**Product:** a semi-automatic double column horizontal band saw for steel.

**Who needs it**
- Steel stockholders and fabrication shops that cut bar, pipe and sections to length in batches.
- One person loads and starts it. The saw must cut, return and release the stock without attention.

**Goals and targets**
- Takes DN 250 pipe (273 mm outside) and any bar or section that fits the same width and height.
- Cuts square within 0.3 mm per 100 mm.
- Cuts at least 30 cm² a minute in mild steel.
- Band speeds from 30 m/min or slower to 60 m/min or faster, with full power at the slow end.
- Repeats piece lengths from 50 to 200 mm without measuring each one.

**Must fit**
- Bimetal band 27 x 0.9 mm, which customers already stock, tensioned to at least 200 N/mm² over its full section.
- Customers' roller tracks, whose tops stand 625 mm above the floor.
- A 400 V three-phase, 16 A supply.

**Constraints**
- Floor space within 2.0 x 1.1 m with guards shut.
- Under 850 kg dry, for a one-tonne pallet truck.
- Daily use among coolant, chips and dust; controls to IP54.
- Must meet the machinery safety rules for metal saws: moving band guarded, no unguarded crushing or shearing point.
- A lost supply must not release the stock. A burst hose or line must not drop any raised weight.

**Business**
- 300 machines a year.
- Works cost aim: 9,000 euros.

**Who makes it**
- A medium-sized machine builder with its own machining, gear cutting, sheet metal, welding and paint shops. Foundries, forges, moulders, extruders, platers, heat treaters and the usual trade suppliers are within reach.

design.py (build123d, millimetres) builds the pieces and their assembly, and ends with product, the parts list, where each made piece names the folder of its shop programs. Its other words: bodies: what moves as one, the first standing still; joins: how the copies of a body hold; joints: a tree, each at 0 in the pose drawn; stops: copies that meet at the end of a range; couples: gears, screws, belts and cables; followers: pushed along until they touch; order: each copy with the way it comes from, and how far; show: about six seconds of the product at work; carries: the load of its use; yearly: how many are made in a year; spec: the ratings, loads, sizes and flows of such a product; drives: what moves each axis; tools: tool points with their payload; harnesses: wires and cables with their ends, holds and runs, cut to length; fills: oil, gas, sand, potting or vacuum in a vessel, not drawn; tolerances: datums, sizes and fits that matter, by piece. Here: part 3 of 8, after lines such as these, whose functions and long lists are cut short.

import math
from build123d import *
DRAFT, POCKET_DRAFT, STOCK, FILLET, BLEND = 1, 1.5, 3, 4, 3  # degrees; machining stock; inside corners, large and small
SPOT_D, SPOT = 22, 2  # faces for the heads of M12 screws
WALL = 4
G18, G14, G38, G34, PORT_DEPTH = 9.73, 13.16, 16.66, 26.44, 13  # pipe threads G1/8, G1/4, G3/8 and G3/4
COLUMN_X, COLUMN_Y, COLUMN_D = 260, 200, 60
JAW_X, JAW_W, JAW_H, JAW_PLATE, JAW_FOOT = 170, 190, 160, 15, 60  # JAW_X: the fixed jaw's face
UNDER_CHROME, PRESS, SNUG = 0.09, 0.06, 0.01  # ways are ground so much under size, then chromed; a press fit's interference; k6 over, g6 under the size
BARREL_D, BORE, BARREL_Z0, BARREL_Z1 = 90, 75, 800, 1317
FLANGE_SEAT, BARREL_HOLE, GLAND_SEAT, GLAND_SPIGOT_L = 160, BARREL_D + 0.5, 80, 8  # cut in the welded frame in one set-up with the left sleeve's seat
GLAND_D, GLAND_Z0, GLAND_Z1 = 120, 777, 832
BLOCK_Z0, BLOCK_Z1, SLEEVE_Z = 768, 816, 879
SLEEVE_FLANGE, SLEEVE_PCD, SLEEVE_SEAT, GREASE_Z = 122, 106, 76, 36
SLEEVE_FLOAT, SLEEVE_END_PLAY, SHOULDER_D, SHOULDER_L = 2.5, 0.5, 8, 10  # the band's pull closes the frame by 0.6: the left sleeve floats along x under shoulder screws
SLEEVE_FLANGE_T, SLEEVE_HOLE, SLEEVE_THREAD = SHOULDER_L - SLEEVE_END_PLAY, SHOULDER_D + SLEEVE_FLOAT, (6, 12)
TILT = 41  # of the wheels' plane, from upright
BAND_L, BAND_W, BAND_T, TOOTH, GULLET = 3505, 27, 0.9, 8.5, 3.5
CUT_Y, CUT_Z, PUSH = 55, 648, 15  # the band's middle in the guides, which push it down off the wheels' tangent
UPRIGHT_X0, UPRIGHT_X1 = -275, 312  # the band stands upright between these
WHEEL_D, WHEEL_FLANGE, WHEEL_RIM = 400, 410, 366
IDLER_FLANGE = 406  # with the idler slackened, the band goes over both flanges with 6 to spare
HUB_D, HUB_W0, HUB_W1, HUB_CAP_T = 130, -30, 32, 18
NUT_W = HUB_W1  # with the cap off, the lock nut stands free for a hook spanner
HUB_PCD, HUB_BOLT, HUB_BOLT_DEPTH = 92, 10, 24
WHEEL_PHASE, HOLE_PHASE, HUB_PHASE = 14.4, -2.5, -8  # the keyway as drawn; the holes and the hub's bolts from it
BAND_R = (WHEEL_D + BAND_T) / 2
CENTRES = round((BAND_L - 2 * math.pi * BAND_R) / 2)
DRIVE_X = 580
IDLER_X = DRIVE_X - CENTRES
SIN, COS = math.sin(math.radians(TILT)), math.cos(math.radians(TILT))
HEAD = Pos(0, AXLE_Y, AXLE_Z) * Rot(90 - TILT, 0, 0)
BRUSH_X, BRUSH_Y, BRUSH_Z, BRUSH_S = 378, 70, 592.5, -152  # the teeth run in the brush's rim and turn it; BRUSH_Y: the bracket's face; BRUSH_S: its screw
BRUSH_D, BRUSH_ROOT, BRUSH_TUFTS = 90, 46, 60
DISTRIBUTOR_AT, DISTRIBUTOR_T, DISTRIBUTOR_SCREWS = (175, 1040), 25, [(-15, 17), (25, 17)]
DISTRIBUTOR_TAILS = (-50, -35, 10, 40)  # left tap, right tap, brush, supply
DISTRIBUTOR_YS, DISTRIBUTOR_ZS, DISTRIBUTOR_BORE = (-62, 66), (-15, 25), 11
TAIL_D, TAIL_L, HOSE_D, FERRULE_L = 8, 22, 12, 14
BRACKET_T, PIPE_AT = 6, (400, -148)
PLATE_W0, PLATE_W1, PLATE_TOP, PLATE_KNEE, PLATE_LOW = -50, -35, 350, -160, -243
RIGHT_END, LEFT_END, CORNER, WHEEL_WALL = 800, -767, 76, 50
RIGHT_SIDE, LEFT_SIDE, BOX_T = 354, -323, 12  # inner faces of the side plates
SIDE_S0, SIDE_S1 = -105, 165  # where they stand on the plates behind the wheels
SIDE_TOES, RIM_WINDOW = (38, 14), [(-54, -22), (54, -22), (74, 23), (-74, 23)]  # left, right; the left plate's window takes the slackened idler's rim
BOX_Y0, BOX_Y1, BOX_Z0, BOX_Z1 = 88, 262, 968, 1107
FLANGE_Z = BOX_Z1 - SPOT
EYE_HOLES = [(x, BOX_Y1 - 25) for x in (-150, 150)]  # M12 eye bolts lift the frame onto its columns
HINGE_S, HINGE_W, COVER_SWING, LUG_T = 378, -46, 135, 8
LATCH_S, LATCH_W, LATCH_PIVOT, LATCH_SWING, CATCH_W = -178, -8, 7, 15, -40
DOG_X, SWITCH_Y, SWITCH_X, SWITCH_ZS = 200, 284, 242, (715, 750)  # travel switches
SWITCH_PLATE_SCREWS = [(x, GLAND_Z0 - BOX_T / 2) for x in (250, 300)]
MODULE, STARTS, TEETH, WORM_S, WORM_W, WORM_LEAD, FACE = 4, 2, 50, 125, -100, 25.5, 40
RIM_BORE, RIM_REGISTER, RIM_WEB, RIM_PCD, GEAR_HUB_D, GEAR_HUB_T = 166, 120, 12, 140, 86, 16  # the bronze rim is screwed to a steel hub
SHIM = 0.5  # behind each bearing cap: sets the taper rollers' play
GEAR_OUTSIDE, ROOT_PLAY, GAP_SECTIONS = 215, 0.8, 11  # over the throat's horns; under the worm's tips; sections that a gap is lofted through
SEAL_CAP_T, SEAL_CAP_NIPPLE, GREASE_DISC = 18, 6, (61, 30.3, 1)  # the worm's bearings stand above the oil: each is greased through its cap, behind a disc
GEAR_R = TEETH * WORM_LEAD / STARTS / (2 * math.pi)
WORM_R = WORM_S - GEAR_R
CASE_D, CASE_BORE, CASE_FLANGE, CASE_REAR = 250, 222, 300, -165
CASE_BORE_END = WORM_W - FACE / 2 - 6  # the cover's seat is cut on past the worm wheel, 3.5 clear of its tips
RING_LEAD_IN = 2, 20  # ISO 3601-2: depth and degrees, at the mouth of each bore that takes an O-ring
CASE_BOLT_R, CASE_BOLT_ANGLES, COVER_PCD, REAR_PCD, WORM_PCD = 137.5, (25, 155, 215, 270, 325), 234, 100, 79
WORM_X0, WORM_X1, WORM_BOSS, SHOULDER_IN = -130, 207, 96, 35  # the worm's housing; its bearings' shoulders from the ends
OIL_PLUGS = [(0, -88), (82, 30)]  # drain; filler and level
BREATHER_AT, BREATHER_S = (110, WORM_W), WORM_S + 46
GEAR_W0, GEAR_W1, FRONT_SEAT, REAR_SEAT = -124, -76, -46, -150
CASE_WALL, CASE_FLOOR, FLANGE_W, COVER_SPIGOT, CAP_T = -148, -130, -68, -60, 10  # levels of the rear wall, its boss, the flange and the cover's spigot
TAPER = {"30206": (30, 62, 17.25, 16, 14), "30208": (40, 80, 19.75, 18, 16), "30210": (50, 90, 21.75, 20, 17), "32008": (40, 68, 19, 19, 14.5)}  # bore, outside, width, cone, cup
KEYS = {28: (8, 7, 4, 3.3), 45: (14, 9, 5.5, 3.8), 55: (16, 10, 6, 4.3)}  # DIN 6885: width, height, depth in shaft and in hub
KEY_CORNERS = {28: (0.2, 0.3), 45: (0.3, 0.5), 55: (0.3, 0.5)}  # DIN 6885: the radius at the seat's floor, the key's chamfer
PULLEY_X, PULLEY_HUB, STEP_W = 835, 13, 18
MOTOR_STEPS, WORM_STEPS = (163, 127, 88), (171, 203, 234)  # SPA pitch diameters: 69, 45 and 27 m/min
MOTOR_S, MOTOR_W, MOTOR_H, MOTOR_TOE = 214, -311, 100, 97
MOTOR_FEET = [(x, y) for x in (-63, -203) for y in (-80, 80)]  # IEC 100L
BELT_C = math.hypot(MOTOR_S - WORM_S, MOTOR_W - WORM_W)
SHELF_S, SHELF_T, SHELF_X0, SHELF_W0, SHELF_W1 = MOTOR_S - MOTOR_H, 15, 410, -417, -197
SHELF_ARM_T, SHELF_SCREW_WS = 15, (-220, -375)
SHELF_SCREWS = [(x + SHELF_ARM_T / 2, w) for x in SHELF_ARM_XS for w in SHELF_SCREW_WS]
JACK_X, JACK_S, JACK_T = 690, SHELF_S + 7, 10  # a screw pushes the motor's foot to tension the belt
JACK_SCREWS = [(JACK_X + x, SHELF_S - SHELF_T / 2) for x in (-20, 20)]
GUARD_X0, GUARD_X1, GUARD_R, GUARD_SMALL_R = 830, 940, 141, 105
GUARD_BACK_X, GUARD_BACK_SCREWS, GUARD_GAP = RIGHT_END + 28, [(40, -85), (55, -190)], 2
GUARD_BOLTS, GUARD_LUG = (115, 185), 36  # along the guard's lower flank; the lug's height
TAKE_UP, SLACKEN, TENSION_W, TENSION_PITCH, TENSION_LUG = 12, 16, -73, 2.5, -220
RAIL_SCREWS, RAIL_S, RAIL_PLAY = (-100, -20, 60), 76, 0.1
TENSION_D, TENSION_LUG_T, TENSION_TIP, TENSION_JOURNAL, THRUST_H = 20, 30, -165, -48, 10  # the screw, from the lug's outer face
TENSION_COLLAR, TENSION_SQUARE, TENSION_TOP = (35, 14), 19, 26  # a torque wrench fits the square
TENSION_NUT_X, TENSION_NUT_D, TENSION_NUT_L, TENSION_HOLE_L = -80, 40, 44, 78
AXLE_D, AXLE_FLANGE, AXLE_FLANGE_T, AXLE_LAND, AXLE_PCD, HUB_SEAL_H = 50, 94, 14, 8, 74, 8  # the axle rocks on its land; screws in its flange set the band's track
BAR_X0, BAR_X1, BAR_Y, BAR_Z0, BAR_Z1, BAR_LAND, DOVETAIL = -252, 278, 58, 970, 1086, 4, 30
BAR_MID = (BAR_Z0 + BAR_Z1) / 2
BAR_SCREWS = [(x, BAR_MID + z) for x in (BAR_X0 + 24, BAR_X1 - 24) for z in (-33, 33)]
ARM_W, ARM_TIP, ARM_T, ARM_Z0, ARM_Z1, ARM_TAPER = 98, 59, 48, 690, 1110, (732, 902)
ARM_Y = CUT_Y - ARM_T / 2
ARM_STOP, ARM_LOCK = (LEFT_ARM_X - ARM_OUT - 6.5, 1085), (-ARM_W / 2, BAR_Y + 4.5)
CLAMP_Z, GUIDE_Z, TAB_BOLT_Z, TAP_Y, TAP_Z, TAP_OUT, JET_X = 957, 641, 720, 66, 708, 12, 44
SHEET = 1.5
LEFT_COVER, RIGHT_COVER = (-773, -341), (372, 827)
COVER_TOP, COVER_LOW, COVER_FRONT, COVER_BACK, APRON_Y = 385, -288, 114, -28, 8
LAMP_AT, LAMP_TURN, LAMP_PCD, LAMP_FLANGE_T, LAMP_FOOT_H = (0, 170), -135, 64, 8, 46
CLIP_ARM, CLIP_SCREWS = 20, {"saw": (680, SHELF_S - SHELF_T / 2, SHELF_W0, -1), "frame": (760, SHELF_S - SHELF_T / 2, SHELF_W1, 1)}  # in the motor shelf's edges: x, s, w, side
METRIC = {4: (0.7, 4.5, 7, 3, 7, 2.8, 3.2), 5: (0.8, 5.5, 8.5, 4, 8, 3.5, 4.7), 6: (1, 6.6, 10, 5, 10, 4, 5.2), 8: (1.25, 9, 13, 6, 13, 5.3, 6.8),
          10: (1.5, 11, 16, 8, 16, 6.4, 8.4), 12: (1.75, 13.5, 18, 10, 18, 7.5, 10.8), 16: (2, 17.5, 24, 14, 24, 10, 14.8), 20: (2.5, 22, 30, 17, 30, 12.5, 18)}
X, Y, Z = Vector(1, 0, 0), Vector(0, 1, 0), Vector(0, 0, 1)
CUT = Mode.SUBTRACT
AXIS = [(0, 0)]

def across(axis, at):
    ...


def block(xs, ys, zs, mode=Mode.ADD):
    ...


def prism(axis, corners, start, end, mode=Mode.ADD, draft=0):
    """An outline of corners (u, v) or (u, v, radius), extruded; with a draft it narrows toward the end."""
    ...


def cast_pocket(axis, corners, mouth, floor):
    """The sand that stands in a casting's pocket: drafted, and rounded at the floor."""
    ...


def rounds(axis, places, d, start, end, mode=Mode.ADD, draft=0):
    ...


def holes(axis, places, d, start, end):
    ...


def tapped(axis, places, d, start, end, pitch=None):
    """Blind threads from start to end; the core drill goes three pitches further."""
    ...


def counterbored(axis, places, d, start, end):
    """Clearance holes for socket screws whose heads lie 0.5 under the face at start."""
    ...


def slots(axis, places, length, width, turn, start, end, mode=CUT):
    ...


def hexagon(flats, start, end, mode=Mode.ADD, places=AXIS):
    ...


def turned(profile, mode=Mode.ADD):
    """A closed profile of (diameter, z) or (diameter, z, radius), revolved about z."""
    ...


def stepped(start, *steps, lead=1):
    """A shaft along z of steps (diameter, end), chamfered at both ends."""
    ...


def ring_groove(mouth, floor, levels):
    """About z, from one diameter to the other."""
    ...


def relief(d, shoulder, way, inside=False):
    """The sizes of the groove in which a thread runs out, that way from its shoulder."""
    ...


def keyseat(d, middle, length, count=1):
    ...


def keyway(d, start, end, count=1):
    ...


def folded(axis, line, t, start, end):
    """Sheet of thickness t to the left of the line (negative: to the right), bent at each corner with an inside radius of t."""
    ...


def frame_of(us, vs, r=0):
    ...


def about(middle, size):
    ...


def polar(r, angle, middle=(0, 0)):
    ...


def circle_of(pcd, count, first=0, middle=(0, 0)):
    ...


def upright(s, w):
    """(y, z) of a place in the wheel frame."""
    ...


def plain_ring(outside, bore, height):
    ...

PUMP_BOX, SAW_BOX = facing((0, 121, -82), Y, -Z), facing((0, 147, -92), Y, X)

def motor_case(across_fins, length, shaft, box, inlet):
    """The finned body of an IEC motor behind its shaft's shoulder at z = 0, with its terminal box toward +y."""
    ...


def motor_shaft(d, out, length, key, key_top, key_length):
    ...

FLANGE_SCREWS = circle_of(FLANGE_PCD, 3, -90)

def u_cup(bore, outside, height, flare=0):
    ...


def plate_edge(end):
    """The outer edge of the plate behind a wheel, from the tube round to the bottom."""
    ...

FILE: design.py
def make_wheel_wall():
    """Drawn for the right end, about that end and the wall's middle; the left one is turned over."""
    line = [(x - RIGHT_END, s) for x, s in plate_edge(RIGHT_END)]
    with BuildPart() as wall:
        folded("z", [*line, (-235, PLATE_LOW)], -WALL, -WHEEL_WALL / 2, WHEEL_WALL / 2)
    return wall.part


def side_plate(toe):
    under = BOX_Z1 - BOX_T
    notch = (BOX_Y1 - upright(SIDE_S1, 0)[0]) / -COS  # the band's upper run passes behind this corner
    prism("x", [(BOX_Y0, under), (BOX_Y0, 935), upright(SIDE_S0, PLATE_W1 + toe), upright(SIDE_S0, PLATE_W1), upright(SIDE_S1, PLATE_W1), upright(SIDE_S1, notch), (BOX_Y1, under)], 0, BOX_T)


def make_right_side_plate():
    with BuildPart() as plate:
        side_plate(SIDE_TOES[1])
        tapped("x", [(DISTRIBUTOR_AT[0] + y, DISTRIBUTOR_AT[1] + z) for y, z in DISTRIBUTOR_SCREWS], 5, 0, 7.5)
    return plate.part


def make_left_side_plate():
    with BuildPart() as plate:
        side_plate(SIDE_TOES[0])
        prism("x", [(*upright(s, w), 5) for s, w in RIM_WINDOW], 0, BOX_T, CUT)
    return plate.part


def make_beam_front():
    with BuildPart() as plate:
        block((LEFT_SIDE, RIGHT_SIDE), (BOX_Y0, BOX_Y0 + BOX_T), (BOX_Z0, BOX_Z1 - BOX_T))
        holes("y", BAR_SCREWS, 10, BOX_Y0, BOX_Y0 + BOX_T)
        holes("y", [ARM_STOP], 8, BOX_Y0, BOX_Y0 + BOX_T)
    return plate.part


def make_beam_rear():
    with BuildPart() as plate:
        block((LEFT_SIDE, RIGHT_SIDE), (BOX_Y1 - LUG_T, BOX_Y1), (BOX_Z0 + 10, BOX_Z1 - BOX_T))
    return plate.part


def beam_top_blank():
    span = BOX_Z1 - BOX_T, BOX_Z1
    with BuildPart() as plate:
        block((LEFT_SIDE - BOX_T, RIGHT_SIDE + BOX_T), (BOX_Y0, BOX_Y1), span)
        holes("z", [(COLUMN_X, COLUMN_Y)], BARREL_D - 2 * STOCK, *span)
        holes("z", [(-COLUMN_X, COLUMN_Y)], 70, *span)
        holes("z", circle_of(LAMP_PCD, 4, LAMP_TURN + 45, LAMP_AT), 5, *span)
        holes("z", [LAMP_AT], 20, *span)
        holes("z", EYE_HOLES, 12, *span)
    return plate.part


def make_beam_top():
    blank, span = beam_top_blank(), (BOX_Z1 - BOX_T, BOX_Z1)
    with BuildPart() as plate:
        add(blank)
        holes("z", [(COLUMN_X, COLUMN_Y)], BARREL_HOLE, *span)
        holes("z", [(COLUMN_X, COLUMN_Y)], FLANGE_SEAT, FLANGE_Z, BOX_Z1)
        holes("z", [(COLUMN_X + x, COLUMN_Y + y) for x, y in FLANGE_SCREWS], 10, *span)
    return plate.part


def make_gland_seat():
    with BuildPart() as plate:
        prism("z", [(COLUMN_X - 62, 142, 10), (RIGHT_SIDE, 142), (RIGHT_SIDE, SWITCH_Y - WALL), (COLUMN_X - 30, SWITCH_Y - WALL), (COLUMN_X - 62, 250)], GLAND_Z0 - BOX_T, GLAND_Z0)
        holes("z", [(COLUMN_X, COLUMN_Y)], GLAND_SEAT, GLAND_Z0 - BOX_T, GLAND_Z0)
        tapped("y", SWITCH_PLATE_SCREWS, 6, SWITCH_Y - WALL, SWITCH_Y - WALL - 12)
    return plate.part


SLEEVE_SLOT = frame_of(about(-COLUMN_X, SLEEVE_SEAT + SLEEVE_FLOAT), about(COLUMN_Y, SLEEVE_SEAT), 35)


def make_sleeve_block():
    """Its slot holds the sleeve across the band only, so that the left column just keeps the frame from turning about the right one"""
    with BuildPart() as seat:
        block((LEFT_SIDE, -COLUMN_X), about(COLUMN_Y, 100), (BLOCK_Z0, BLOCK_Z1))
        rounds("z", [(-COLUMN_X, COLUMN_Y)], SLEEVE_FLANGE, BLOCK_Z0, BLOCK_Z1)
        prism("z", SLEEVE_SLOT, BLOCK_Z0, BLOCK_Z1, CUT)
        tapped("z", circle_of(SLEEVE_PCD, 4, 45, (-COLUMN_X, COLUMN_Y)), SLEEVE_THREAD[0], BLOCK_Z1, BLOCK_Z1 - SLEEVE_THREAD[1])
    return seat.part


def make_motor_shelf():
    with BuildPart() as shelf:
        block((SHELF_X0, RIGHT_END), (SHELF_S - SHELF_T, SHELF_S), (SHELF_W0, SHELF_W1))
        slots("y", [(PULLEY_X + x, MOTOR_W + w + 4) for x, w in MOTOR_FEET], 36, 12, 90, SHELF_S - SHELF_T, SHELF_S)  # IEC 100L base, slotted to tension the belt
        counterbored("y", SHELF_SCREWS, 8, SHELF_S, SHELF_S - SHELF_T)
        for x, s, w, way in CLIP_SCREWS.values():
            tapped("z", [(x, s)], 6, w, w - 12 * way)
        tapped("z", JACK_SCREWS, 6, SHELF_W1, SHELF_W1 - 12)
    return shelf.part


def make_jack_plate():
    span = SHELF_W1, SHELF_W1 + JACK_T
    with BuildPart() as plate:
        prism("z", frame_of(about(JACK_X, 66), (SHELF_S - SHELF_T - 5, JACK_S + 14), 5), *span)
        holes("z", JACK_SCREWS, METRIC[6][1], *span)
        holes("z", [(JACK_X, JACK_S)], 8, *span)
    return plate.part


def make_shelf_arm():
    under = SHELF_S - SHELF_T
    with BuildPart() as arm:
        prism("x", [(-60, PLATE_W0), (65, PLATE_W0), (65, -165, 20), (under, SHELF_W1), (under, SHELF_W0 + 25), (under - 20, SHELF_W0 + 25)], 0, SHELF_ARM_T)
        holes("x", GUARD_HOLES + GUARD_BACK_SCREWS, 8, 0, SHELF_ARM_T)
        tapped("y", [(SHELF_ARM_T / 2, w) for w in SHELF_SCREW_WS], 8, under, under - 16)
    return arm.part


def make_tension_lug():
    with BuildPart() as lug:
        prism("x", [(-45, PLATE_W0), (45, PLATE_W0), (24, TENSION_W - 24, 8), (-24, TENSION_W - 24, 8)], TENSION_LUG, TENSION_LUG + TENSION_LUG_T)
        holes("x", [(0, TENSION_W)], TENSION_D + 0.5, TENSION_LUG, TENSION_LUG + TENSION_LUG_T)
    return lug.part


def make_hinge_bracket():
    """About the hinge's axis; its horn stops the open cover past centre"""
    def opened(s, w):
        return polar(math.hypot(s, w), math.degrees(math.atan2(w, s)) - COVER_SWING)

    seat, wall = PLATE_W0 - HINGE_W, COVER_TOP - HINGE_S
    with BuildPart() as bracket:
        prism("x", [(-65, seat), (-14, seat), (-9, 9, 4), (10, 9, 8), (10, -7), opened(wall, 12), opened(wall, 48), (*opened(wall + 12, 48), 4), (-14, -28), (-65, seat - 12, 4)], -LUG_T, 0)
        holes("x", AXIS, 6, -LUG_T, 0)
    return bracket.part


def make_right_latch_catch():
    """From the plate's slanted corner outward, about the plate's end and the latch's middle"""
    return latch_catch(RIGHT_COVER[1] - RIGHT_END)


def make_left_latch_catch():
    return latch_catch(LEFT_END - LEFT_COVER[0])


def latch_catch(reach):
    def edge(s):
        return -CORNER * (PLATE_KNEE - LATCH_S - s) / (PLATE_KNEE - PLATE_LOW), s

    with BuildPart() as catch:
        prism("z", [edge(-8), (reach + 6, -8), (reach + 6, 8), edge(8)], -LUG_T / 2, LUG_T / 2)
    return catch.part


# Wheels, tensioner and band

BAND_BACK = BAND_W / 2 + 0.5  # the band's back runs just clear of the flange
WHEEL_BACK = [(HUB_D - 20, HUB_W0), (HUB_D - 16, 5, 6), (WHEEL_RIM, 5, 6), (WHEEL_RIM + 4, -20)]
DRIVE_TREAD, IDLER_TREAD = ([(WHEEL_D - 6, -20), (WHEEL_D - 6, -8), (WHEEL_D, -8), (WHEEL_D, BAND_BACK), (flange, BAND_BACK), (flange, 20)] for flange in (WHEEL_FLANGE, IDLER_FLANGE))
WHEEL_FRONT = [(WHEEL_RIM, 20), (WHEEL_RIM - 2, 17, 3), (HUB_D + 1, 17, 3), (HUB_D, HUB_W1)]
AXLE_SHOULDER = HUB_W0 + HUB_SEAL_H + 1
WEB_W, IDLER_SEATS = 11, (AXLE_SHOULDER + TAPER["32008"][2], NUT_W - TAPER["32008"][2])
DRIVE_BORE = [(45, HUB_W0), (45, HUB_W1)]
CUP_SEAT = TAPER["32008"][1] - 0.03  # P7: the cups turn under the band's standing pull, so they are pressed in
IDLER_BORE = [(CUP_SEAT + 1, HUB_W0), (CUP_SEAT, HUB_W0 + 1), (CUP_SEAT, IDLER_SEATS[0]), (61, IDLER_SEATS[0]), (61, IDLER_SEATS[1]), (CUP_SEAT, IDLER_SEATS[1]), (CUP_SEAT, HUB_W1 - 1), (CUP_SEAT + 1, HUB_W1)]
HUB_BOLTS, HUB_JACKS = circle_of(HUB_PCD, 6, HUB_PHASE), circle_of(HUB_PCD, 2, HUB_PHASE + 30)


def wheel_windows():
    for face in (DRIVE_TREAD[0][1], HUB_W1):
        rounds("z", circle_of(222, 6, HOLE_PHASE), 50, WEB_W, face, CUT, -POCKET_DRAFT)


def band_wheel(tread, bore):
    turned([*WHEEL_BACK, *tread, *WHEEL_FRONT, *bore[::-1]])
    wheel_windows()
    tapped("z", HUB_BOLTS, HUB_BOLT, HUB_W1, HUB_W1 - HUB_BOLT_DEPTH)


def make_drive_wheel():
    with BuildPart() as wheel:
        band_wheel(DRIVE_TREAD, DRIVE_BORE)
        keyway(45, HUB_W0, HUB_W1, len(KEY_TURNS))
    return wheel.part


def make_idler_wheel():
    with BuildPart() as wheel:
        band_wheel(IDLER_TREAD, IDLER_BORE)
    return wheel.part


HUB_RECESS = 12


def make_hub_cap():
    with BuildPart() as cap:
        turned([(0, HUB_RECESS), (68, HUB_RECESS), (68, 0), (HUB_D - 1, 0), (HUB_D, 0.5), (HUB_D, HUB_CAP_T - 1), (HUB_D - 2, HUB_CAP_T), (0, HUB_CAP_T)])
        holes("z", HUB_BOLTS, METRIC[HUB_BOLT][1], 0, HUB_CAP_T)
        holes("z", HUB_JACKS, HUB_BOLT, 0, HUB_CAP_T)  # two of the bolts jack the cap off in these threads
        holes("z", AXIS, 6, 0, HUB_CAP_T)
    return cap.part


def make_lock_nut():
    with BuildPart() as nut:  # KM8
        turned([(40, 0), (58, 0), (58, 7), (52, 9), (40, 9)])
        with PolarLocations(29, 4):
            Box(5, 6, 20, mode=CUT)
    return nut.part


def make_cup(size):
    """A taper roller bearing's outer ring, its back on z = 0."""
    bore, outside, _, _, cup = TAPER[size]
    small = outside - 0.36 * (outside - bore)
    with BuildPart() as ring:
        turned([(small, 0), (outside, 0, 1), (outside, cup), (small + cup / 2, cup)])
    return ring.part


def make_cone(size):
    """Its inner ring with the rollers, drawn as one cone"""
    bore, outside, width, cone, cup = TAPER[size]
    small, rib = outside - 0.36 * (outside - bore) - 0.08, bore + 0.4 * (outside - bore)
    with BuildPart() as ring:
        turned([(bore, width - cone), (rib - 4, width - cone), (rib - 4, 3), (small + 1.5, 3), (small + cup / 2, cup), (rib, cup + 1), (rib, width), (bore, width, 1)])
    return ring.part


SLIDE_XS, SLIDE_BACK, SLIDE_LIP, SLIDE_WIDTHS, RAIL_BACK = (-115, 70), -95, -64, (96, 124), -78
TENSION_RAIL = (-105, 105), (-26, 14), SLIDE_WIDTHS[1] / 2 - RAIL_S + RAIL_PLAY, SLIDE_LIP - RAIL_PLAY  # length, width, the rebate's wall and floor
TENSION_RAIL_HOLES = [(x - RAIL_SCREWS[1], 0) for x in RAIL_SCREWS]
AXLE_SCREWS, AXLE_JACKS = circle_of(AXLE_PCD, 4, 45), circle_of(AXLE_PCD, 4)


def make_tension_slide():
    with BuildPart() as slide:
        for width, back in zip(SLIDE_WIDTHS, (SLIDE_BACK, SLIDE_LIP)):
            block(SLIDE_XS, about(0, width), (back, PLATE_W0))
        holes("z", AXIS, AXLE_D, SLIDE_BACK, PLATE_W0)
        holes("z", AXIS, AXLE_D + 2, SLIDE_BACK, PLATE_W0 - AXLE_LAND)
        tapped("z", AXLE_SCREWS, 10, SLIDE_BACK, SLIDE_BACK + 20)
        holes("z", [(TENSION_NUT_X, 0)], TENSION_NUT_D, SLIDE_BACK, PLATE_W0)
        holes("x", [(0, TENSION_W)], METRIC[TENSION_D][1], SLIDE_XS[0], SLIDE_XS[0] + TENSION_HOLE_L)
    return slide.part


def make_tension_nut():
    with BuildPart() as nut:  # a barrel nut, which lines itself up with the screw
        stepped(-TENSION_NUT_L / 2, (TENSION_NUT_D - 0.08, TENSION_NUT_L / 2))
        holes("x", AXIS, TENSION_D, -TENSION_NUT_D, TENSION_NUT_D)
    return nut.part


def make_tension_screw():
    collar, neck = TENSION_COLLAR
    with BuildPart() as screw:
        stepped(TENSION_TIP, (TENSION_D, TENSION_JOURNAL), (TENSION_D - 0.03, THRUST_H), (collar, neck), (24, TENSION_TOP), lead=1.5)
        ring_groove(*relief(TENSION_D, TENSION_JOURNAL, -1))
        with Locations((0, 0, neck)), PolarLocations(TENSION_SQUARE / 2, 4):
            Box(collar, collar, collar, align=(Align.MIN, Align.CENTER, Align.MIN), mode=CUT)
    return screw.part

def make_shaft_collar():
    with BuildPart() as collar:  # DIN 705; it lets the screw push the slide back
        stepped(0, (32, 14), lead=0.5)
        holes("z", AXIS, TENSION_D, 0, 14)
        holes("x", [(0, 7)], 6, -16, 0)
    return collar.part


def make_tension_rail():
    """About its middle screw; its lip reaches toward -y"""
    xs, ys, wall, floor = TENSION_RAIL
    with BuildPart() as rail:
        block(xs, ys, (RAIL_BACK, PLATE_W0))
        block(xs, (ys[0], wall), (floor, PLATE_W0), CUT)
        holes("z", TENSION_RAIL_HOLES, 11, RAIL_BACK, PLATE_W0)
    return rail.part


SHAFT_END, NUT_SHOULDER = NUT_W + 11, NUT_W - 0.5
AXLE_BACK = SLIDE_BACK - AXLE_FLANGE_T
AXLE_SEATS = [(AXLE_D - 0.04, SLIDE_BACK, AXLE_SHOULDER), (40 - SNUG, AXLE_SHOULDER, NUT_SHOULDER)]


def make_idler_axle():
    with BuildPart() as axle:  # M40 x 1.5 at the front
        stepped(AXLE_BACK, (AXLE_FLANGE, SLIDE_BACK), *(seat[::2] for seat in AXLE_SEATS), (40, SHAFT_END))
        ring_groove(*relief(40, NUT_SHOULDER, 1))
        holes("z", AXLE_SCREWS, METRIC[10][1], AXLE_BACK, SLIDE_BACK)
        holes("z", AXLE_JACKS, 10, AXLE_BACK, SLIDE_BACK)
    return axle.part


def make_hub_seal():
    return u_cup(AXLE_D, TAPER["32008"][1], HUB_SEAL_H, 0.6)


def make_thrust_washer():
    return plain_ring(35, 21, THRUST_H / 2)


def make_thrust_race():
    return plain_ring(34.8, 20, THRUST_H / 2)


def toothed(x0, x1):
    """A straight run of the band: x, and the way from teeth to back."""
    half, starts = BAND_W / 2, [x0 + TOOTH * k for k in range(1, int((x1 - x0) / TOOTH) - 1)]
    teeth = [p for x in starts for p in ((x, -half), (x, GULLET - half), (x + 0.3 * TOOTH, GULLET - half))]
    return [(x0, half), (x0, -half), *teeth, (starts[-1] + TOOTH, -half), (x1, -half), (x1, half)]


def make_band():
    """In the wheel frame. Teeth are drawn on the straight runs only"""
    with BuildPart() as cutting_run:
        prism("y", toothed(UPRIGHT_X0, UPRIGHT_X1), *about(0, BAND_T))
    with BuildPart() as band:
        slots("z", [((DRIVE_X + IDLER_X) / 2, 0)], CENTRES + WHEEL_D + 2 * BAND_T, WHEEL_D + 2 * BAND_T, 0, *about(0, BAND_W), Mode.ADD)
        slots("z", [((DRIVE_X + IDLER_X) / 2, 0)], CENTRES + WHEEL_D, WHEEL_D, 0, *about(0, BAND_W))
        block((IDLER_X, DRIVE_X), about(0, 2 * WHEEL_D), about(0, BAND_W), CUT)
        prism("y", [(DRIVE_X + IDLER_X - x, w) for x, w in toothed(IDLER_X, DRIVE_X)], *about(BAND_R, BAND_T))
        with Locations(Location((0, -BAND_R - PUSH, 0), (TILT - 90, 0, 0))):
            add(cutting_run.part)
        for wheel, guide in ((IDLER_X, UPRIGHT_X0), (DRIVE_X, UPRIGHT_X1)):
            for k in range(7):
                with BuildSketch(Plane(Location((wheel + (guide - wheel) * k / 6, -BAND_R - PUSH * k / 6, 0), ((TILT - 90) * k / 6, 0, 0)) * Plane.YZ.location)):
                    Rectangle(BAND_T, BAND_W)
            loft()
    return band.part


def make_brush():
    with BuildPart() as brush:
        turned([(BRUSH_ROOT, 2), (BRUSH_D, 0.5, 3), (BRUSH_D, 21, 3), (BRUSH_ROOT + 4, 16), (BRUSH_ROOT, 16)])
        with PolarLocations(BRUSH_D / 2, BRUSH_TUFTS, 180 / BRUSH_TUFTS):
            Box(36, 1, BRUSH_D, mode=CUT)  # the wires stand in tufts
    return brush.part


def make_brush_hub():
    with BuildPart() as hub:
        turned([(12.2, 0), (44, 0), (48, 1.9), (BRUSH_ROOT, 2), (BRUSH_ROOT, 16), (48, 16.1), (44, 18), (24, 19.6), (12.2, 19.6)])
    return hub.part


def make_brush_bracket():
    knee = (BRUSH_Y + BRACKET_T - upright(0, PLATE_W1)[0]) / SIN
    with BuildPart() as bracket:
        folded("x", [upright(-122, PLATE_W1), upright(knee, PLATE_W1), (BRUSH_Y + BRACKET_T, BRUSH_Z - 13)], -BRACKET_T, -12.5, 12.5)
        holes("y", [(0, BRUSH_Z)], 9, BRUSH_Y, BRUSH_Y + BRACKET_T)
        with BuildSketch(Plane(HEAD * Pos(0, -140, PLATE_W1))):
            SlotOverall(90, 9, rotation=90)  # open slot, to follow the brush's wear
        extrude(amount=BRACKET_T + 1, both=True, mode=CUT)
    return bracket.part


PIPE_WS, PIPE_REACH, PIPE_R, PIPE_D, PIPE_FITTING_H = (-88, -8), 58, 20, 8, 22


def make_brush_pipe():
    with BuildPart() as pipe:
        with BuildLine() as path:
            FilletPolyline(*[(0, 0, w) for w in PIPE_WS], (0, -PIPE_REACH, PIPE_WS[1]), radius=PIPE_R)
        with BuildSketch(across("z", PIPE_WS[0])):
            Circle(PIPE_D / 2)
            Circle(PIPE_D / 2 - 1, mode=CUT)
        sweep(path=path.wire())
    return pipe.part


def make_pipe_fitting():
    with BuildPart() as fitting:
        stepped(-12, (G14, PIPE_FITTING_H))
        for span in (0, 6), (9, PIPE_FITTING_H):
            hexagon(17, *span)
        holes("z", AXIS, PIPE_D, -12, PIPE_FITTING_H)
    return fitting.part


def make_distributor():
    (left, *down), middle, end = DISTRIBUTOR_TAILS, -DISTRIBUTOR_T / 2, DISTRIBUTOR_YS[1]
    with BuildPart() as body:
        block((-DISTRIBUTOR_T, 0), DISTRIBUTOR_YS, DISTRIBUTOR_ZS)
        holes("y", [(middle, 0)], DISTRIBUTOR_BORE, left - 6, end)
        tapped("y", [(middle, 0)], G14, end, end - PORT_DEPTH)
        tapped("x", [(left, 0)], G18, -DISTRIBUTOR_T, middle)
        tapped("z", [(middle, y) for y in down], G18, DISTRIBUTOR_ZS[0], 0)
        holes("x", DISTRIBUTOR_SCREWS, METRIC[5][1], -DISTRIBUTOR_T, 0)
    return body.part


def make_hose_nipple():
    with BuildPart() as nipple:
        stepped(-7, (G18, 0), (TAIL_D, TAIL_L), lead=0.5)
        hexagon(14, 0, 4)
        holes("z", AXIS, TAIL_D - 2, -7, TAIL_L)
    return nipple.part


def make_hose_ferrule():
    """Crimps the hose onto a tail whose tip is z = 0."""
    with BuildPart() as ferrule:
        turned([(TAIL_D, -FERRULE_L), (HOSE_D + 1.6, -FERRULE_L, 1), (HOSE_D + 1.6, 0), (HOSE_D, 0), (HOSE_D, 2 - FERRULE_L), (TAIL_D, 2 - FERRULE_L)])
    return ferrule.part


# Worm gearbox, about the drive wheel's axis

CASE_BOLTS, CASE_SCREWS, WORM_AXIS = [polar(CASE_BOLT_R, a) for a in CASE_BOLT_ANGLES], circle_of(COVER_PCD, 8, 22.5), [(WORM_S, WORM_W)]
WORM_SEAT_L, PLUG_W = SHOULDER_IN + 5, CASE_WALL - 4


def worm_trough(width, xs):
    """A drafted U round the worm's axis, from the flange's face as cast."""
    def drafted(a, b, r=0):
        return [(a, top), (a + lean, low, r), (b - lean, low, r), (b, top)]

    top, low = PLATE_W0 + STOCK, WORM_W - width / 2
    lean = (top - low) * math.tan(math.radians(DRAFT))
    with BuildPart(mode=Mode.PRIVATE) as trough:
        prism("x", drafted(*about(WORM_S, width + 2), width / 2 - 1), *xs)
        prism("y", drafted(*xs), *about(WORM_S, 2 * width), Mode.INTERSECT)
    return trough.part


def gear_case_casting():
    """Without its core."""
    housing, top = worm_trough(WORM_BOSS, (WORM_X0 - STOCK - 2, WORM_X1 + STOCK + 2)), PLATE_W0 + STOCK
    with BuildPart() as case:
        turned([(0, top), (CASE_D + 1.5, top), (CASE_D - 6, CASE_WALL, 12), (122, CASE_WALL, 5), (120, CASE_REAR - STOCK), (0, CASE_REAR - STOCK)])
        add(housing)
        fillet(case.edges(Select.NEW), 2 * BLEND)
        turned([(0, top), (CASE_FLANGE, top), (CASE_FLANGE - 1, FLANGE_W, 5), (0, FLANGE_W)])
        fillet(case.edges(Select.NEW), BLEND)
        rounds("z", OIL_PLUGS, 28, CASE_WALL + 8, PLUG_W - STOCK, draft=POCKET_DRAFT)
        fillet(case.edges(Select.NEW), BLEND)
    return case.part


def gear_case_core():
    bore, floor = TAPER["30208"][1] - 2 * STOCK, CASE_WALL + 10
    with BuildPart() as core:
        rounds("x", WORM_AXIS, TAPER["30206"][1] + 3, WORM_X0 + WORM_SEAT_L, WORM_X1 - WORM_SEAT_L)
        fillet(core.edges().filter_by(GeomType.CIRCLE), BLEND)
        turned([(0, PLATE_W0 + STOCK), (CASE_BORE - 2 * STOCK, PLATE_W0 + STOCK), (CASE_BORE - 2 * STOCK - 2, floor, 6), (112, floor, FILLET), (108, CASE_FLOOR), (bore, CASE_FLOOR), (bore, CASE_REAR - STOCK), (0, CASE_REAR - STOCK)])
        rounds("x", WORM_AXIS, TAPER["30206"][1] - 2 * STOCK, WORM_X0 - 2 * STOCK, WORM_X1 + 2 * STOCK)
        prism("y", frame_of(about(0, 140), about(WORM_W, 46), 12), WORM_S / 2, WORM_S)  # where the teeth mesh
    return core.part


def ring_lead_in(bore, mouth, inward):
    depth, angle = RING_LEAD_IN
    with Locations(Plane(mouth, z_dir=inward)):
        Cone(bore / 2 + depth * math.tan(math.radians(angle)), bore / 2, depth, align=(Align.CENTER, Align.CENTER, Align.MIN), mode=CUT)


def make_gear_case():
    casting, core = gear_case_casting(), gear_case_core()
    with BuildPart() as case:
        add(casting)
        add(core, mode=CUT)
        block((-CASE_FLANGE, WORM_X1), about(0, 2 * CASE_FLANGE), (CASE_REAR, PLATE_W0), Mode.INTERSECT)
        holes("x", WORM_AXIS, WORM_BOSS + 2, -CASE_FLANGE, WORM_X0)
        holes("z", AXIS, CASE_BORE, CASE_BORE_END, PLATE_W0)
        holes("z", AXIS, TAPER["30208"][1], CASE_REAR, CASE_FLOOR)
        holes("x", WORM_AXIS, TAPER["30206"][1], WORM_X0, WORM_X1)
        ring_lead_in(CASE_BORE, (0, 0, PLATE_W0), -Z)
        ring_lead_in(TAPER["30208"][1], (0, 0, CASE_REAR), Z)
        for end, inward in (WORM_X0, X), (WORM_X1, -X):
            ring_lead_in(TAPER["30206"][1], (end, WORM_S, WORM_W), inward)
        holes("z", CASE_BOLTS, 12, FLANGE_W, PLATE_W0)
        tapped("z", CASE_SCREWS, 6, PLATE_W0, PLATE_W0 - 13)
        tapped("z", circle_of(REAR_PCD, 4, 45), 8, CASE_REAR, CASE_REAR + 14)
        tapped("x", circle_of(WORM_PCD, 4, 45, WORM_AXIS[0]), 8, WORM_X0, WORM_X0 + 14)
        tapped("x", circle_of(WORM_PCD, 4, 45, WORM_AXIS[0]), 8, WORM_X1, WORM_X1 - 14)
        holes("z", OIL_PLUGS, 30, CASE_REAR, PLUG_W)
        holes("z", OIL_PLUGS, G14, CASE_REAR, CASE_FLOOR)
        holes("y", [BREATHER_AT], G14, WORM_S, BREATHER_S)
        holes("y", [BREATHER_AT], SPOT_D, BREATHER_S, CASE_FLANGE)
    return case.part


def spigot_groove(seat, end):
    """For an O-ring of 2, near the spigot's end."""
    return seat, seat - 3.1, about(end + 4, 2.7)


def make_spigot_ring(seat):
    with BuildPart() as ring:
        Torus(seat / 2 - 1, 1)
    return ring.part


COVER_DISH = [(200, COVER_SPIGOT), (196, -48, FILLET), (122, -48, FILLET), (118, FLANGE_W)]


def make_gear_cover():
    seat = TAPER["30210"][1]
    with BuildPart() as cover:
        turned([(72, PLATE_W1), (CASE_D - 2, PLATE_W1), (CASE_D, PLATE_W1 - 1), (CASE_D, PLATE_W0), (CASE_BORE - 0.1, PLATE_W0), (CASE_BORE - 0.1, COVER_SPIGOT + 1), (CASE_BORE - 2, COVER_SPIGOT),
                *COVER_DISH, (seat + 2, FLANGE_W), (seat, FLANGE_W + 1), (seat, FRONT_SEAT), (72, FRONT_SEAT)])
        ring_groove(*spigot_groove(CASE_BORE, COVER_SPIGOT))
        counterbored("z", CASE_SCREWS, 6, PLATE_W1, PLATE_W0)
    return cover.part


# Bearing caps: flange, bolt circle, seat, the spigot's reach, the shaft seal's bore, the flange's thickness
REAR_CAP = 120, REAR_PCD, TAPER["30208"][1], REAR_SEAT - CASE_REAR - SHIM, 0, CAP_T
WORM_CAP, WORM_SEAL_CAP = ((WORM_BOSS, WORM_PCD, TAPER["30206"][1], SHOULDER_IN - TAPER["30206"][2] - SHIM, seal, t) for seal, t in ((0, CAP_T), (47, SEAL_CAP_T)))
CAP_RIM = 5.5


def bearing_cap(flange, pcd, seat, reach, seal, t):
    """Its flange lies on z = 0 and its spigot reaches down to the bearing's cup."""
    bore = seat - 2 * CAP_RIM
    with BuildPart() as cap:
        turned([(seal, t), (flange - 2, t), (flange, t - 1), (flange, 0), (seat - 0.04, 0), (seat - 0.04, 1 - reach), (seat - 2, -reach), (bore, -reach), (bore, 0), (seal, 0)])
        ring_groove(*spigot_groove(seat, -reach))
        holes("z", circle_of(pcd, 4, 45), 9, 0, t)
    return cap.part


def make_rear_cap():
    return bearing_cap(*REAR_CAP)


def make_worm_cap():
    plain = bearing_cap(*WORM_CAP)
    with BuildPart() as cap:
        add(plain)
        holes("z", AXIS, 6, 0, CAP_T)  # grease nipple
    return cap.part


def make_worm_seal_cap():
    plain = bearing_cap(*WORM_SEAL_CAP)
    with BuildPart() as cap:
        add(plain)
        holes("x", [(0, SEAL_CAP_NIPPLE)], 6, 0, WORM_BOSS)  # grease nipple, between seal and bearing
    return cap.part


def make_grease_disc():
    return plain_ring(*GREASE_DISC)


def make_worm_shim():
    return plain_ring(TAPER["30206"][1] - 0.1, 50, SHIM)


def make_output_shim():
    return plain_ring(TAPER["30208"][1] - 0.1, 63, SHIM)


def make_output_seal():
    return u_cup(50, 72, 8, 0.6)


def make_worm_seal():
    return u_cup(30, 47, 7, 0.6)


OUTPUT_STEPS = [(40 + SNUG, REAR_SEAT + TAPER["30208"][2]), (55, GEAR_W0 - 4), (64, GEAR_W0), (55 - SNUG, GEAR_W1 - 0.5), (50 + SNUG, HUB_W0), (45 - SNUG, NUT_SHOULDER), (40, SHAFT_END)]
OUTPUT_KEYS, KEY_TURNS = [(55, WORM_W, 45), (45, 1, 56)], (0, 180)
GREASE_WAY, GREASE_HOLE = 10, 3  # from the hub cap's nipple to the front bearing, which stands above the oil


def make_output_shaft():
    with BuildPart() as shaft:  # M40 x 1.5 at the front
        stepped(REAR_SEAT, *OUTPUT_STEPS)
        ring_groove(*relief(40, NUT_SHOULDER, 1))
        for key in OUTPUT_KEYS:
            keyseat(*key, len(KEY_TURNS))
        holes("z", AXIS, GREASE_WAY, FRONT_SEAT - GREASE_HOLE, SHAFT_END)
        holes("y", [(0, FRONT_SEAT)], GREASE_HOLE, 0, TAPER["30210"][0])
    return shaft.part


GEAR_SPACER = 66, 50.1, FRONT_SEAT - TAPER["30210"][2] - GEAR_W1


def make_gear_spacer():
    return plain_ring(*GEAR_SPACER)


def make_key(d, length):
    """Lies in its seat on a shaft along z."""
    width, height, depth, _ = KEYS[d]
    with BuildPart() as key:
        slots("x", AXIS, length, width, 90, d / 2 - depth, d / 2 - depth + height, Mode.ADD)
        chamfer(key.faces().filter_by(Axis.X).edges(), KEY_CORNERS[d][1])
    return key.part


RIM_SCREWS, GEAR_HUB_ENDS = circle_of(RIM_PCD, 6, 30), (GEAR_W0 - WORM_W, GEAR_W1 - WORM_W)
RIM_INSIDE = [(RIM_BORE, FACE / 2), (RIM_BORE, RIM_WEB / 2, 2), (RIM_REGISTER, RIM_WEB / 2), (RIM_REGISTER, -RIM_WEB / 2), (RIM_BORE, -RIM_WEB / 2, 2), (RIM_BORE, -FACE / 2)]


def make_worm_wheel_hub():
    (back, front), seat, flange, register = GEAR_HUB_ENDS, -RIM_WEB / 2, RIM_BORE - 6, RIM_REGISTER - 0.1
    with BuildPart() as hub:
        turned([(55, back + 2), (59, back), (GEAR_HUB_D, back), (GEAR_HUB_D, seat - GEAR_HUB_T), (flange, seat - GEAR_HUB_T), (flange, seat), (register, seat), (register, 3), (register - 2, 4),
                (GEAR_HUB_D, 4, FILLET), (GEAR_HUB_D, front), (55, front)])
        keyway(55, back, front, len(KEY_TURNS))
        holes("z", RIM_SCREWS, 10, back, seat)
    return hub.part


def wheel_flank(r, z, side):
    """Degrees from a gap's middle to its flank at that radius and level: as far as the worm's thread reaches while it rolls through."""
    def reach(turn):
        depth = WORM_S - r * math.cos(turn)
        flank = WORM_LEAD / STARTS / 4 - (math.hypot(depth, z) - WORM_R) * math.tan(math.radians(20))
        return turn + (side * flank + WORM_LEAD * math.atan2(z, depth) / math.tau - r * math.sin(turn)) / GEAR_R
    swing = math.acos(min((WORM_S - math.sqrt((WORM_TIP + ROOT_PLAY) ** 2 - z ** 2)) / r, 1))
    return side * math.degrees(max(side * reach(swing * k / 100) for k in range(-100, 101)))


def wheel_gap():
    """Between two teeth, about +x."""
    shares = [step / 4 for step in range(5)]
    with BuildPart(mode=Mode.PRIVATE) as gap:
        for k in range(GAP_SECTIONS):
            z = (FACE + 1) * (k / (GAP_SECTIONS - 1) - 0.5)
            floor, foot = (WORM_S - math.sqrt(r ** 2 - z ** 2) for r in (WORM_TIP + ROOT_PLAY, WORM_TIP))
            radii = [foot + (GEAR_OUTSIDE / 2 + 1 - foot) * share for share in shares]
            left, right = ([polar(r, wheel_flank(r, z, side)) for r in radii] for side in (-1, 1))
            with BuildSketch(across("z", z)):
                with BuildLine():
                    add(Edge.make_spline(left[::-1], parameters=shares))
                    ThreePointArc(left[0], polar(floor, sum(wheel_flank(foot, z, side) for side in (-1, 1)) / 2), right[0])
                    add(Edge.make_spline(right, parameters=shares))
                    Line(right[-1], left[-1])
                make_face()
        loft()
    return gap.part


def worm_wheel_blank():
    with BuildPart() as blank:
        turned([*RIM_INSIDE, (GEAR_OUTSIDE, -FACE / 2), (GEAR_OUTSIDE, FACE / 2)])
        Torus(WORM_S, WORM_R - MODULE, mode=CUT)  # throat
    return blank.part


def make_worm_wheel():
    """50 throated teeth that wrap round the worm and bear on it along lines."""
    blank, gap = worm_wheel_blank(), wheel_gap()
    with BuildPart() as wheel:
        add(blank)
        holes("z", RIM_SCREWS, METRIC[10][1], *about(0, RIM_WEB))
        with PolarLocations(0, TEETH, 90 + 180 / TEETH):
            add(gap, mode=CUT)
    return wheel.part


WORM_TIP, WORM_ROOT, WORM_L, PULLEY_SEAT = WORM_R + MODULE, WORM_R - 1.25 * MODULE, 72, PULLEY_X - DRIVE_X
WORM_SHOULDERS = WORM_X0 + SHOULDER_IN + GREASE_DISC[2], WORM_X1 - SHOULDER_IN - GREASE_DISC[2]
WORM_START, WORM_KEY = WORM_X0 + SHOULDER_IN - 17, (28, PULLEY_SEAT + 30, 50)
WORM_SHAFT = [(30 + SNUG, WORM_SHOULDERS[0]), (36, -WORM_L / 2), (2 * WORM_TIP, WORM_L / 2), (36, WORM_SHOULDERS[1]), (30 + SNUG, PULLEY_SEAT), (28 - SNUG, PULLEY_SEAT + 60)]


def worm_gap(r):
    """Between two flanks, with 0.3 of backlash."""
    return WORM_LEAD / STARTS / 2 + 0.3 + 2 * (r - WORM_R) * math.tan(math.radians(20))


def worm_blank():
    with BuildPart() as blank:
        stepped(WORM_START, *WORM_SHAFT)
    return blank.part


def make_worm():
    """Along z from the middle of the mesh; two starts, right-handed."""
    blank = worm_blank()
    with BuildPart() as groove:
        with BuildLine() as turn:
            Helix(WORM_LEAD, WORM_LEAD, WORM_R)
        with BuildSketch(Plane.XZ):
            Polygon(*[(r, side * worm_gap(r) / 2) for r, side in ((WORM_ROOT, -1), (WORM_TIP + 1, -1), (WORM_TIP + 1, 1), (WORM_ROOT, 1))], align=None)
        sweep(path=turn.wire(), is_frenet=True)
    with BuildPart() as worm:
        add(blank)
        for side in range(STARTS):
            for k in range(5):
                with Locations(Location((0, 0, (k - 2.25) * WORM_LEAD), (0, 0, 180 * side - 90))):
                    add(groove.part, mode=CUT)
        keyseat(*WORM_KEY)
    return worm.part


# Belt drive

PULLEY_END, PULLEY_BOSS = PULLEY_HUB + 3 * STEP_W, 56
MOTOR_DISH = [(PULLEY_BOSS - 1, 0), (PULLEY_BOSS + 1, PULLEY_HUB + 9, 3), (120, PULLEY_HUB + 9, 3), (124, PULLEY_HUB)]
WORM_DISH = [(196, PULLEY_END), *((d, PULLEY_END - depth, 3) for d, depth in ((190, 11), (164, 14), (158, 29), (132, 32), (128, 42), (60, 42))), (PULLEY_BOSS, PULLEY_END)]


def belt_grooves(steps):
    """SPA: each groove's corners, from one lip to the other."""
    def groove(d, middle, slope):
        return [(d + 2 * out, middle + side * (5.5 + out * slope)) for out, side in ((2.75, -1), (-11, -1), (-11, 1), (2.75, 1))]

    return [groove(d, PULLEY_HUB + STEP_W * (k + 0.5), math.tan(math.radians(19 if d > 118 else 17))) for k, d in enumerate(steps)]


def pulley(steps, back, front):
    """Three steps beyond the hub at z = 0, between the lines of its two sides."""
    rim = [corner for k, groove in enumerate(belt_grooves(steps)) for corner in ((groove[0][0], PULLEY_HUB + STEP_W * k), *groove, (groove[0][0], PULLEY_HUB + STEP_W * (k + 1)))]
    with BuildPart() as wheel:
        turned([(28, 0), *back, *rim, *front, (28, PULLEY_END)])
        keyway(28, 0, PULLEY_END)
        holes("y", [(0, PULLEY_HUB / 2)], 8, 0, PULLEY_BOSS)  # set screw
    return wheel.part


def make_motor_pulley():
    return pulley(MOTOR_STEPS, MOTOR_DISH, [])


def make_worm_pulley():
    return pulley(WORM_STEPS, [(PULLEY_BOSS, 0), (PULLEY_BOSS, PULLEY_HUB)], WORM_DISH)


def pear(big, small):
    """The outline, as a wire, round a circle at the origin and one BELT_C along x."""
    lean = math.degrees(math.acos((big - small) / BELT_C))
    a, b, c, d = polar(big, lean), polar(small, lean, (BELT_C, 0)), polar(small, -lean, (BELT_C, 0)), polar(big, -lean)
    with BuildLine(mode=Mode.PRIVATE) as outline:
        Line(a, b)
        ThreePointArc(b, (BELT_C + small, 0), c)
        Line(c, d)
        ThreePointArc(d, (-big, 0), a)
    return outline.wire()


def make_v_belt():
    big, slope = WORM_STEPS[1] / 2, math.tan(math.radians(19))
    path = pear(big, MOTOR_STEPS[1] / 2)
    with BuildPart() as belt:  # its cogs are left off
        with BuildSketch(Plane.XZ):
            Polygon(*[(-big - out, side * (5.5 + out * slope)) for out, side in ((2.75, -1), (2.75, 1), (-7.25, 1), (-7.25, -1))], align=None)
        sweep(path=path)
    return belt.part


def make_saw_motor():
    with BuildPart() as motor:
        motor_case(196, 312, 28, SAW_BOX, 20)
        for side in (-1, 1):
            block((51 * side, MOTOR_TOE * side), (-MOTOR_H, 13 - MOTOR_H), (-221, -45))
            block((51 * side, 66 * side), (-MOTOR_H, -49), (-221, -45))
        holes("y", [(y, x) for x, y in MOTOR_FEET], 12, -MOTOR_H, 13 - MOTOR_H)
    return motor.part


def make_saw_motor_shaft():
    return motor_shaft(28, 60, 312, 8, 17, 50)


def make_guard_rim():
    outside, inside = (Face(pear(GUARD_R - t, GUARD_SMALL_R - t)) for t in (0, SHEET))
    with BuildPart() as rim:
        extrude(outside, GUARD_X1 - GUARD_X0, Z)
        extrude(inside, GUARD_X1 - GUARD_X0, Z, mode=CUT)
    return rim.part


def make_guard_face():
    outline = Face(pear(GUARD_R - SHEET, GUARD_SMALL_R - SHEET))
    with BuildPart() as face:
        extrude(outline, SHEET, Z)
    return face.part


def make_guard_back():
    """Shuts the guard from the edge of the interlocked right cover to its small end; the motor's end shield covers the slot"""
    outline = Face(pear(GUARD_R, GUARD_SMALL_R))
    with BuildPart() as back:
        extrude(HEAD.inverse() * GUARD * outline.moved(Pos(Z=GUARD_BACK_X - GUARD_X0)), SHEET, X)
        span = GUARD_BACK_X, GUARD_BACK_X + SHEET
        block(span, about(WORM_S, 500), (MOTOR_W - GUARD_R, COVER_BACK - GUARD_GAP), Mode.INTERSECT)
        slots("x", [(MOTOR_S, MOTOR_W + 4)], 106, 82, 90, *span)
        holes("x", [(WORM_S, WORM_W)], 36, *span)
        holes("x", GUARD_BACK_SCREWS, 9, *span)
    return back.part


def make_guard_spacer():
    return plain_ring(16, 8.4, GUARD_BACK_X - RIGHT_END)


def make_guard_lug():
    """Along x on the guard's lower flank; y points into the guard, z along the shafts."""
    seat = RIGHT_END - GUARD_X0
    with BuildPart() as lug:
        folded("x", [(0, 25), (0, seat), (-GUARD_LUG, seat)], -WALL, GUARD_BOLTS[0] - 25, GUARD_BOLTS[1] + 25)
        holes("z", [(x, 13 - GUARD_LUG) for x in GUARD_BOLTS], 9, seat, seat + WALL)
    return lug.part


# Guides

def dovetail(y):
    """How far the bar's flank has fallen back at y."""
    return (y - BAR_Y - BAR_LAND) * math.tan(math.radians(DOVETAIL))


SCALE_W, SCALE_T, SCALE_SEAT = 32, 1.5, (38, 3)
TICKS = [(JAW_X - 10 * k, 16 if k % 5 == 0 else 9) for k in range(41)]  # centimetres from the fixed jaw: place, length
TICK_TOP = SCALE_W / 2 - 2
SCALE_PINS, PIN_D, PIN_L, PIN_HOLE = [(x, -7) for x in (-175, 0, 175)], 2, 5, 2.3
BAR_PINS, SCALE_Y = [(x, BAR_MID + z) for x, z in SCALE_PINS], BAR_Y + SCALE_SEAT[1]


def make_guide_bar():
    fall = dovetail(BOX_Y0)
    with BuildPart() as bar:
        prism("x", [(BAR_Y, BAR_Z0), (BAR_Y + BAR_LAND, BAR_Z0), (BOX_Y0, BAR_Z0 + fall), (BOX_Y0, BAR_Z1 - fall), (BAR_Y + BAR_LAND, BAR_Z1), (BAR_Y, BAR_Z1)], BAR_X0, BAR_X1)
        block((BAR_X0, BAR_X1), (BAR_Y, SCALE_Y), about(BAR_MID, SCALE_SEAT[0]), CUT)
        holes("y", BAR_PINS, PIN_D, SCALE_Y, SCALE_Y + PIN_L)
        counterbored("y", BAR_SCREWS, 10, BAR_Y, BOX_Y0)
    return bar.part


def make_scale():
    with BuildPart() as rule:
        block((BAR_X0, BAR_X1), about(0, SCALE_W), (0, SCALE_T))
        with BuildSketch(across("z", SCALE_T)):
            for x, length in TICKS:
                with Locations((x, TICK_TOP)):
                    Rectangle(0.4, length, align=(Align.CENTER, Align.MAX))
        extrude(amount=-0.3, mode=CUT)
        holes("z", SCALE_PINS, PIN_HOLE, 0, SCALE_T)
    return rule.part


ARM_HOOK, ARM_LEDGE, ARM_LIP = BOX_Y0 - 2, CLAMP_Z - 19, BAR_Z1 - dovetail(BOX_Y0 - 8)
GUARD_THREADS = [(14, z) for z in (698, 738)]  # for a band guard


def arm_casting():
    """The left arm's, from its outer edge at x = 0."""
    xs, back, foot = (-STOCK - 1, ARM_W), ARM_Y + ARM_T, ARM_Z0 - STOCK - 1
    with BuildPart() as arm:
        prism("y", [(xs[0], foot), (ARM_TIP, foot), (ARM_TIP, ARM_TAPER[0], 20), (ARM_W, ARM_TAPER[1]), (ARM_W, ARM_Z1, 3), (xs[0], ARM_Z1)], ARM_Y, ARM_HOOK, draft=DRAFT)
        prism("x", [(back, foot), (back, ARM_LEDGE - 45, 20), (ARM_HOOK, ARM_LEDGE - 20), (ARM_HOOK, foot)], *xs, CUT)
        prism("x", [(ARM_HOOK, ARM_LEDGE + STOCK), (BAR_Y + STOCK, ARM_LEDGE + STOCK + 1, FILLET), (BAR_Y + STOCK, ARM_LIP - STOCK - 1, FILLET), (ARM_HOOK, ARM_LIP - STOCK)], *xs, CUT)
        add(cast_pocket("y", [(12, 750, 7), (ARM_TIP - 9, 750, 7), (ARM_W - 17, 885, 7), (12, 885, 7)], back, ARM_Y + 14), mode=CUT)
    return arm.part


def make_left_arm():
    casting = arm_casting()
    with BuildPart() as arm:
        add(casting)
        block((0, ARM_W), (ARM_Y, ARM_HOOK), (ARM_Z0, ARM_Z1), Mode.INTERSECT)
        prism("x", [(ARM_HOOK, ARM_LEDGE), (BAR_Y, ARM_LEDGE), (BAR_Y, BAR_Z1 - dovetail(BAR_Y)), (BOX_Y0 - 8, ARM_LIP), (ARM_HOOK, ARM_LIP)], 0, ARM_W, CUT)
        holes("y", [(ARM_W / 2, CLAMP_Z)], 13.5, ARM_Y, BAR_Y)
        tapped("x", [(CUT_Y, TAB_BOLT_Z)], 10, 0, 17)
        tapped("x", [(TAP_Y, TAP_Z)], G18, ARM_TIP, ARM_TIP - 9)
        holes("x", [(TAP_Y, TAP_Z)], 6, JET_X - 4, ARM_TIP)  # coolant, down to the head
        holes("z", [(JET_X, TAP_Y)], 5, ARM_Z0, TAP_Z)
        tapped("y", GUARD_THREADS, 4, ARM_Y, ARM_Y + 8)
    return arm.part
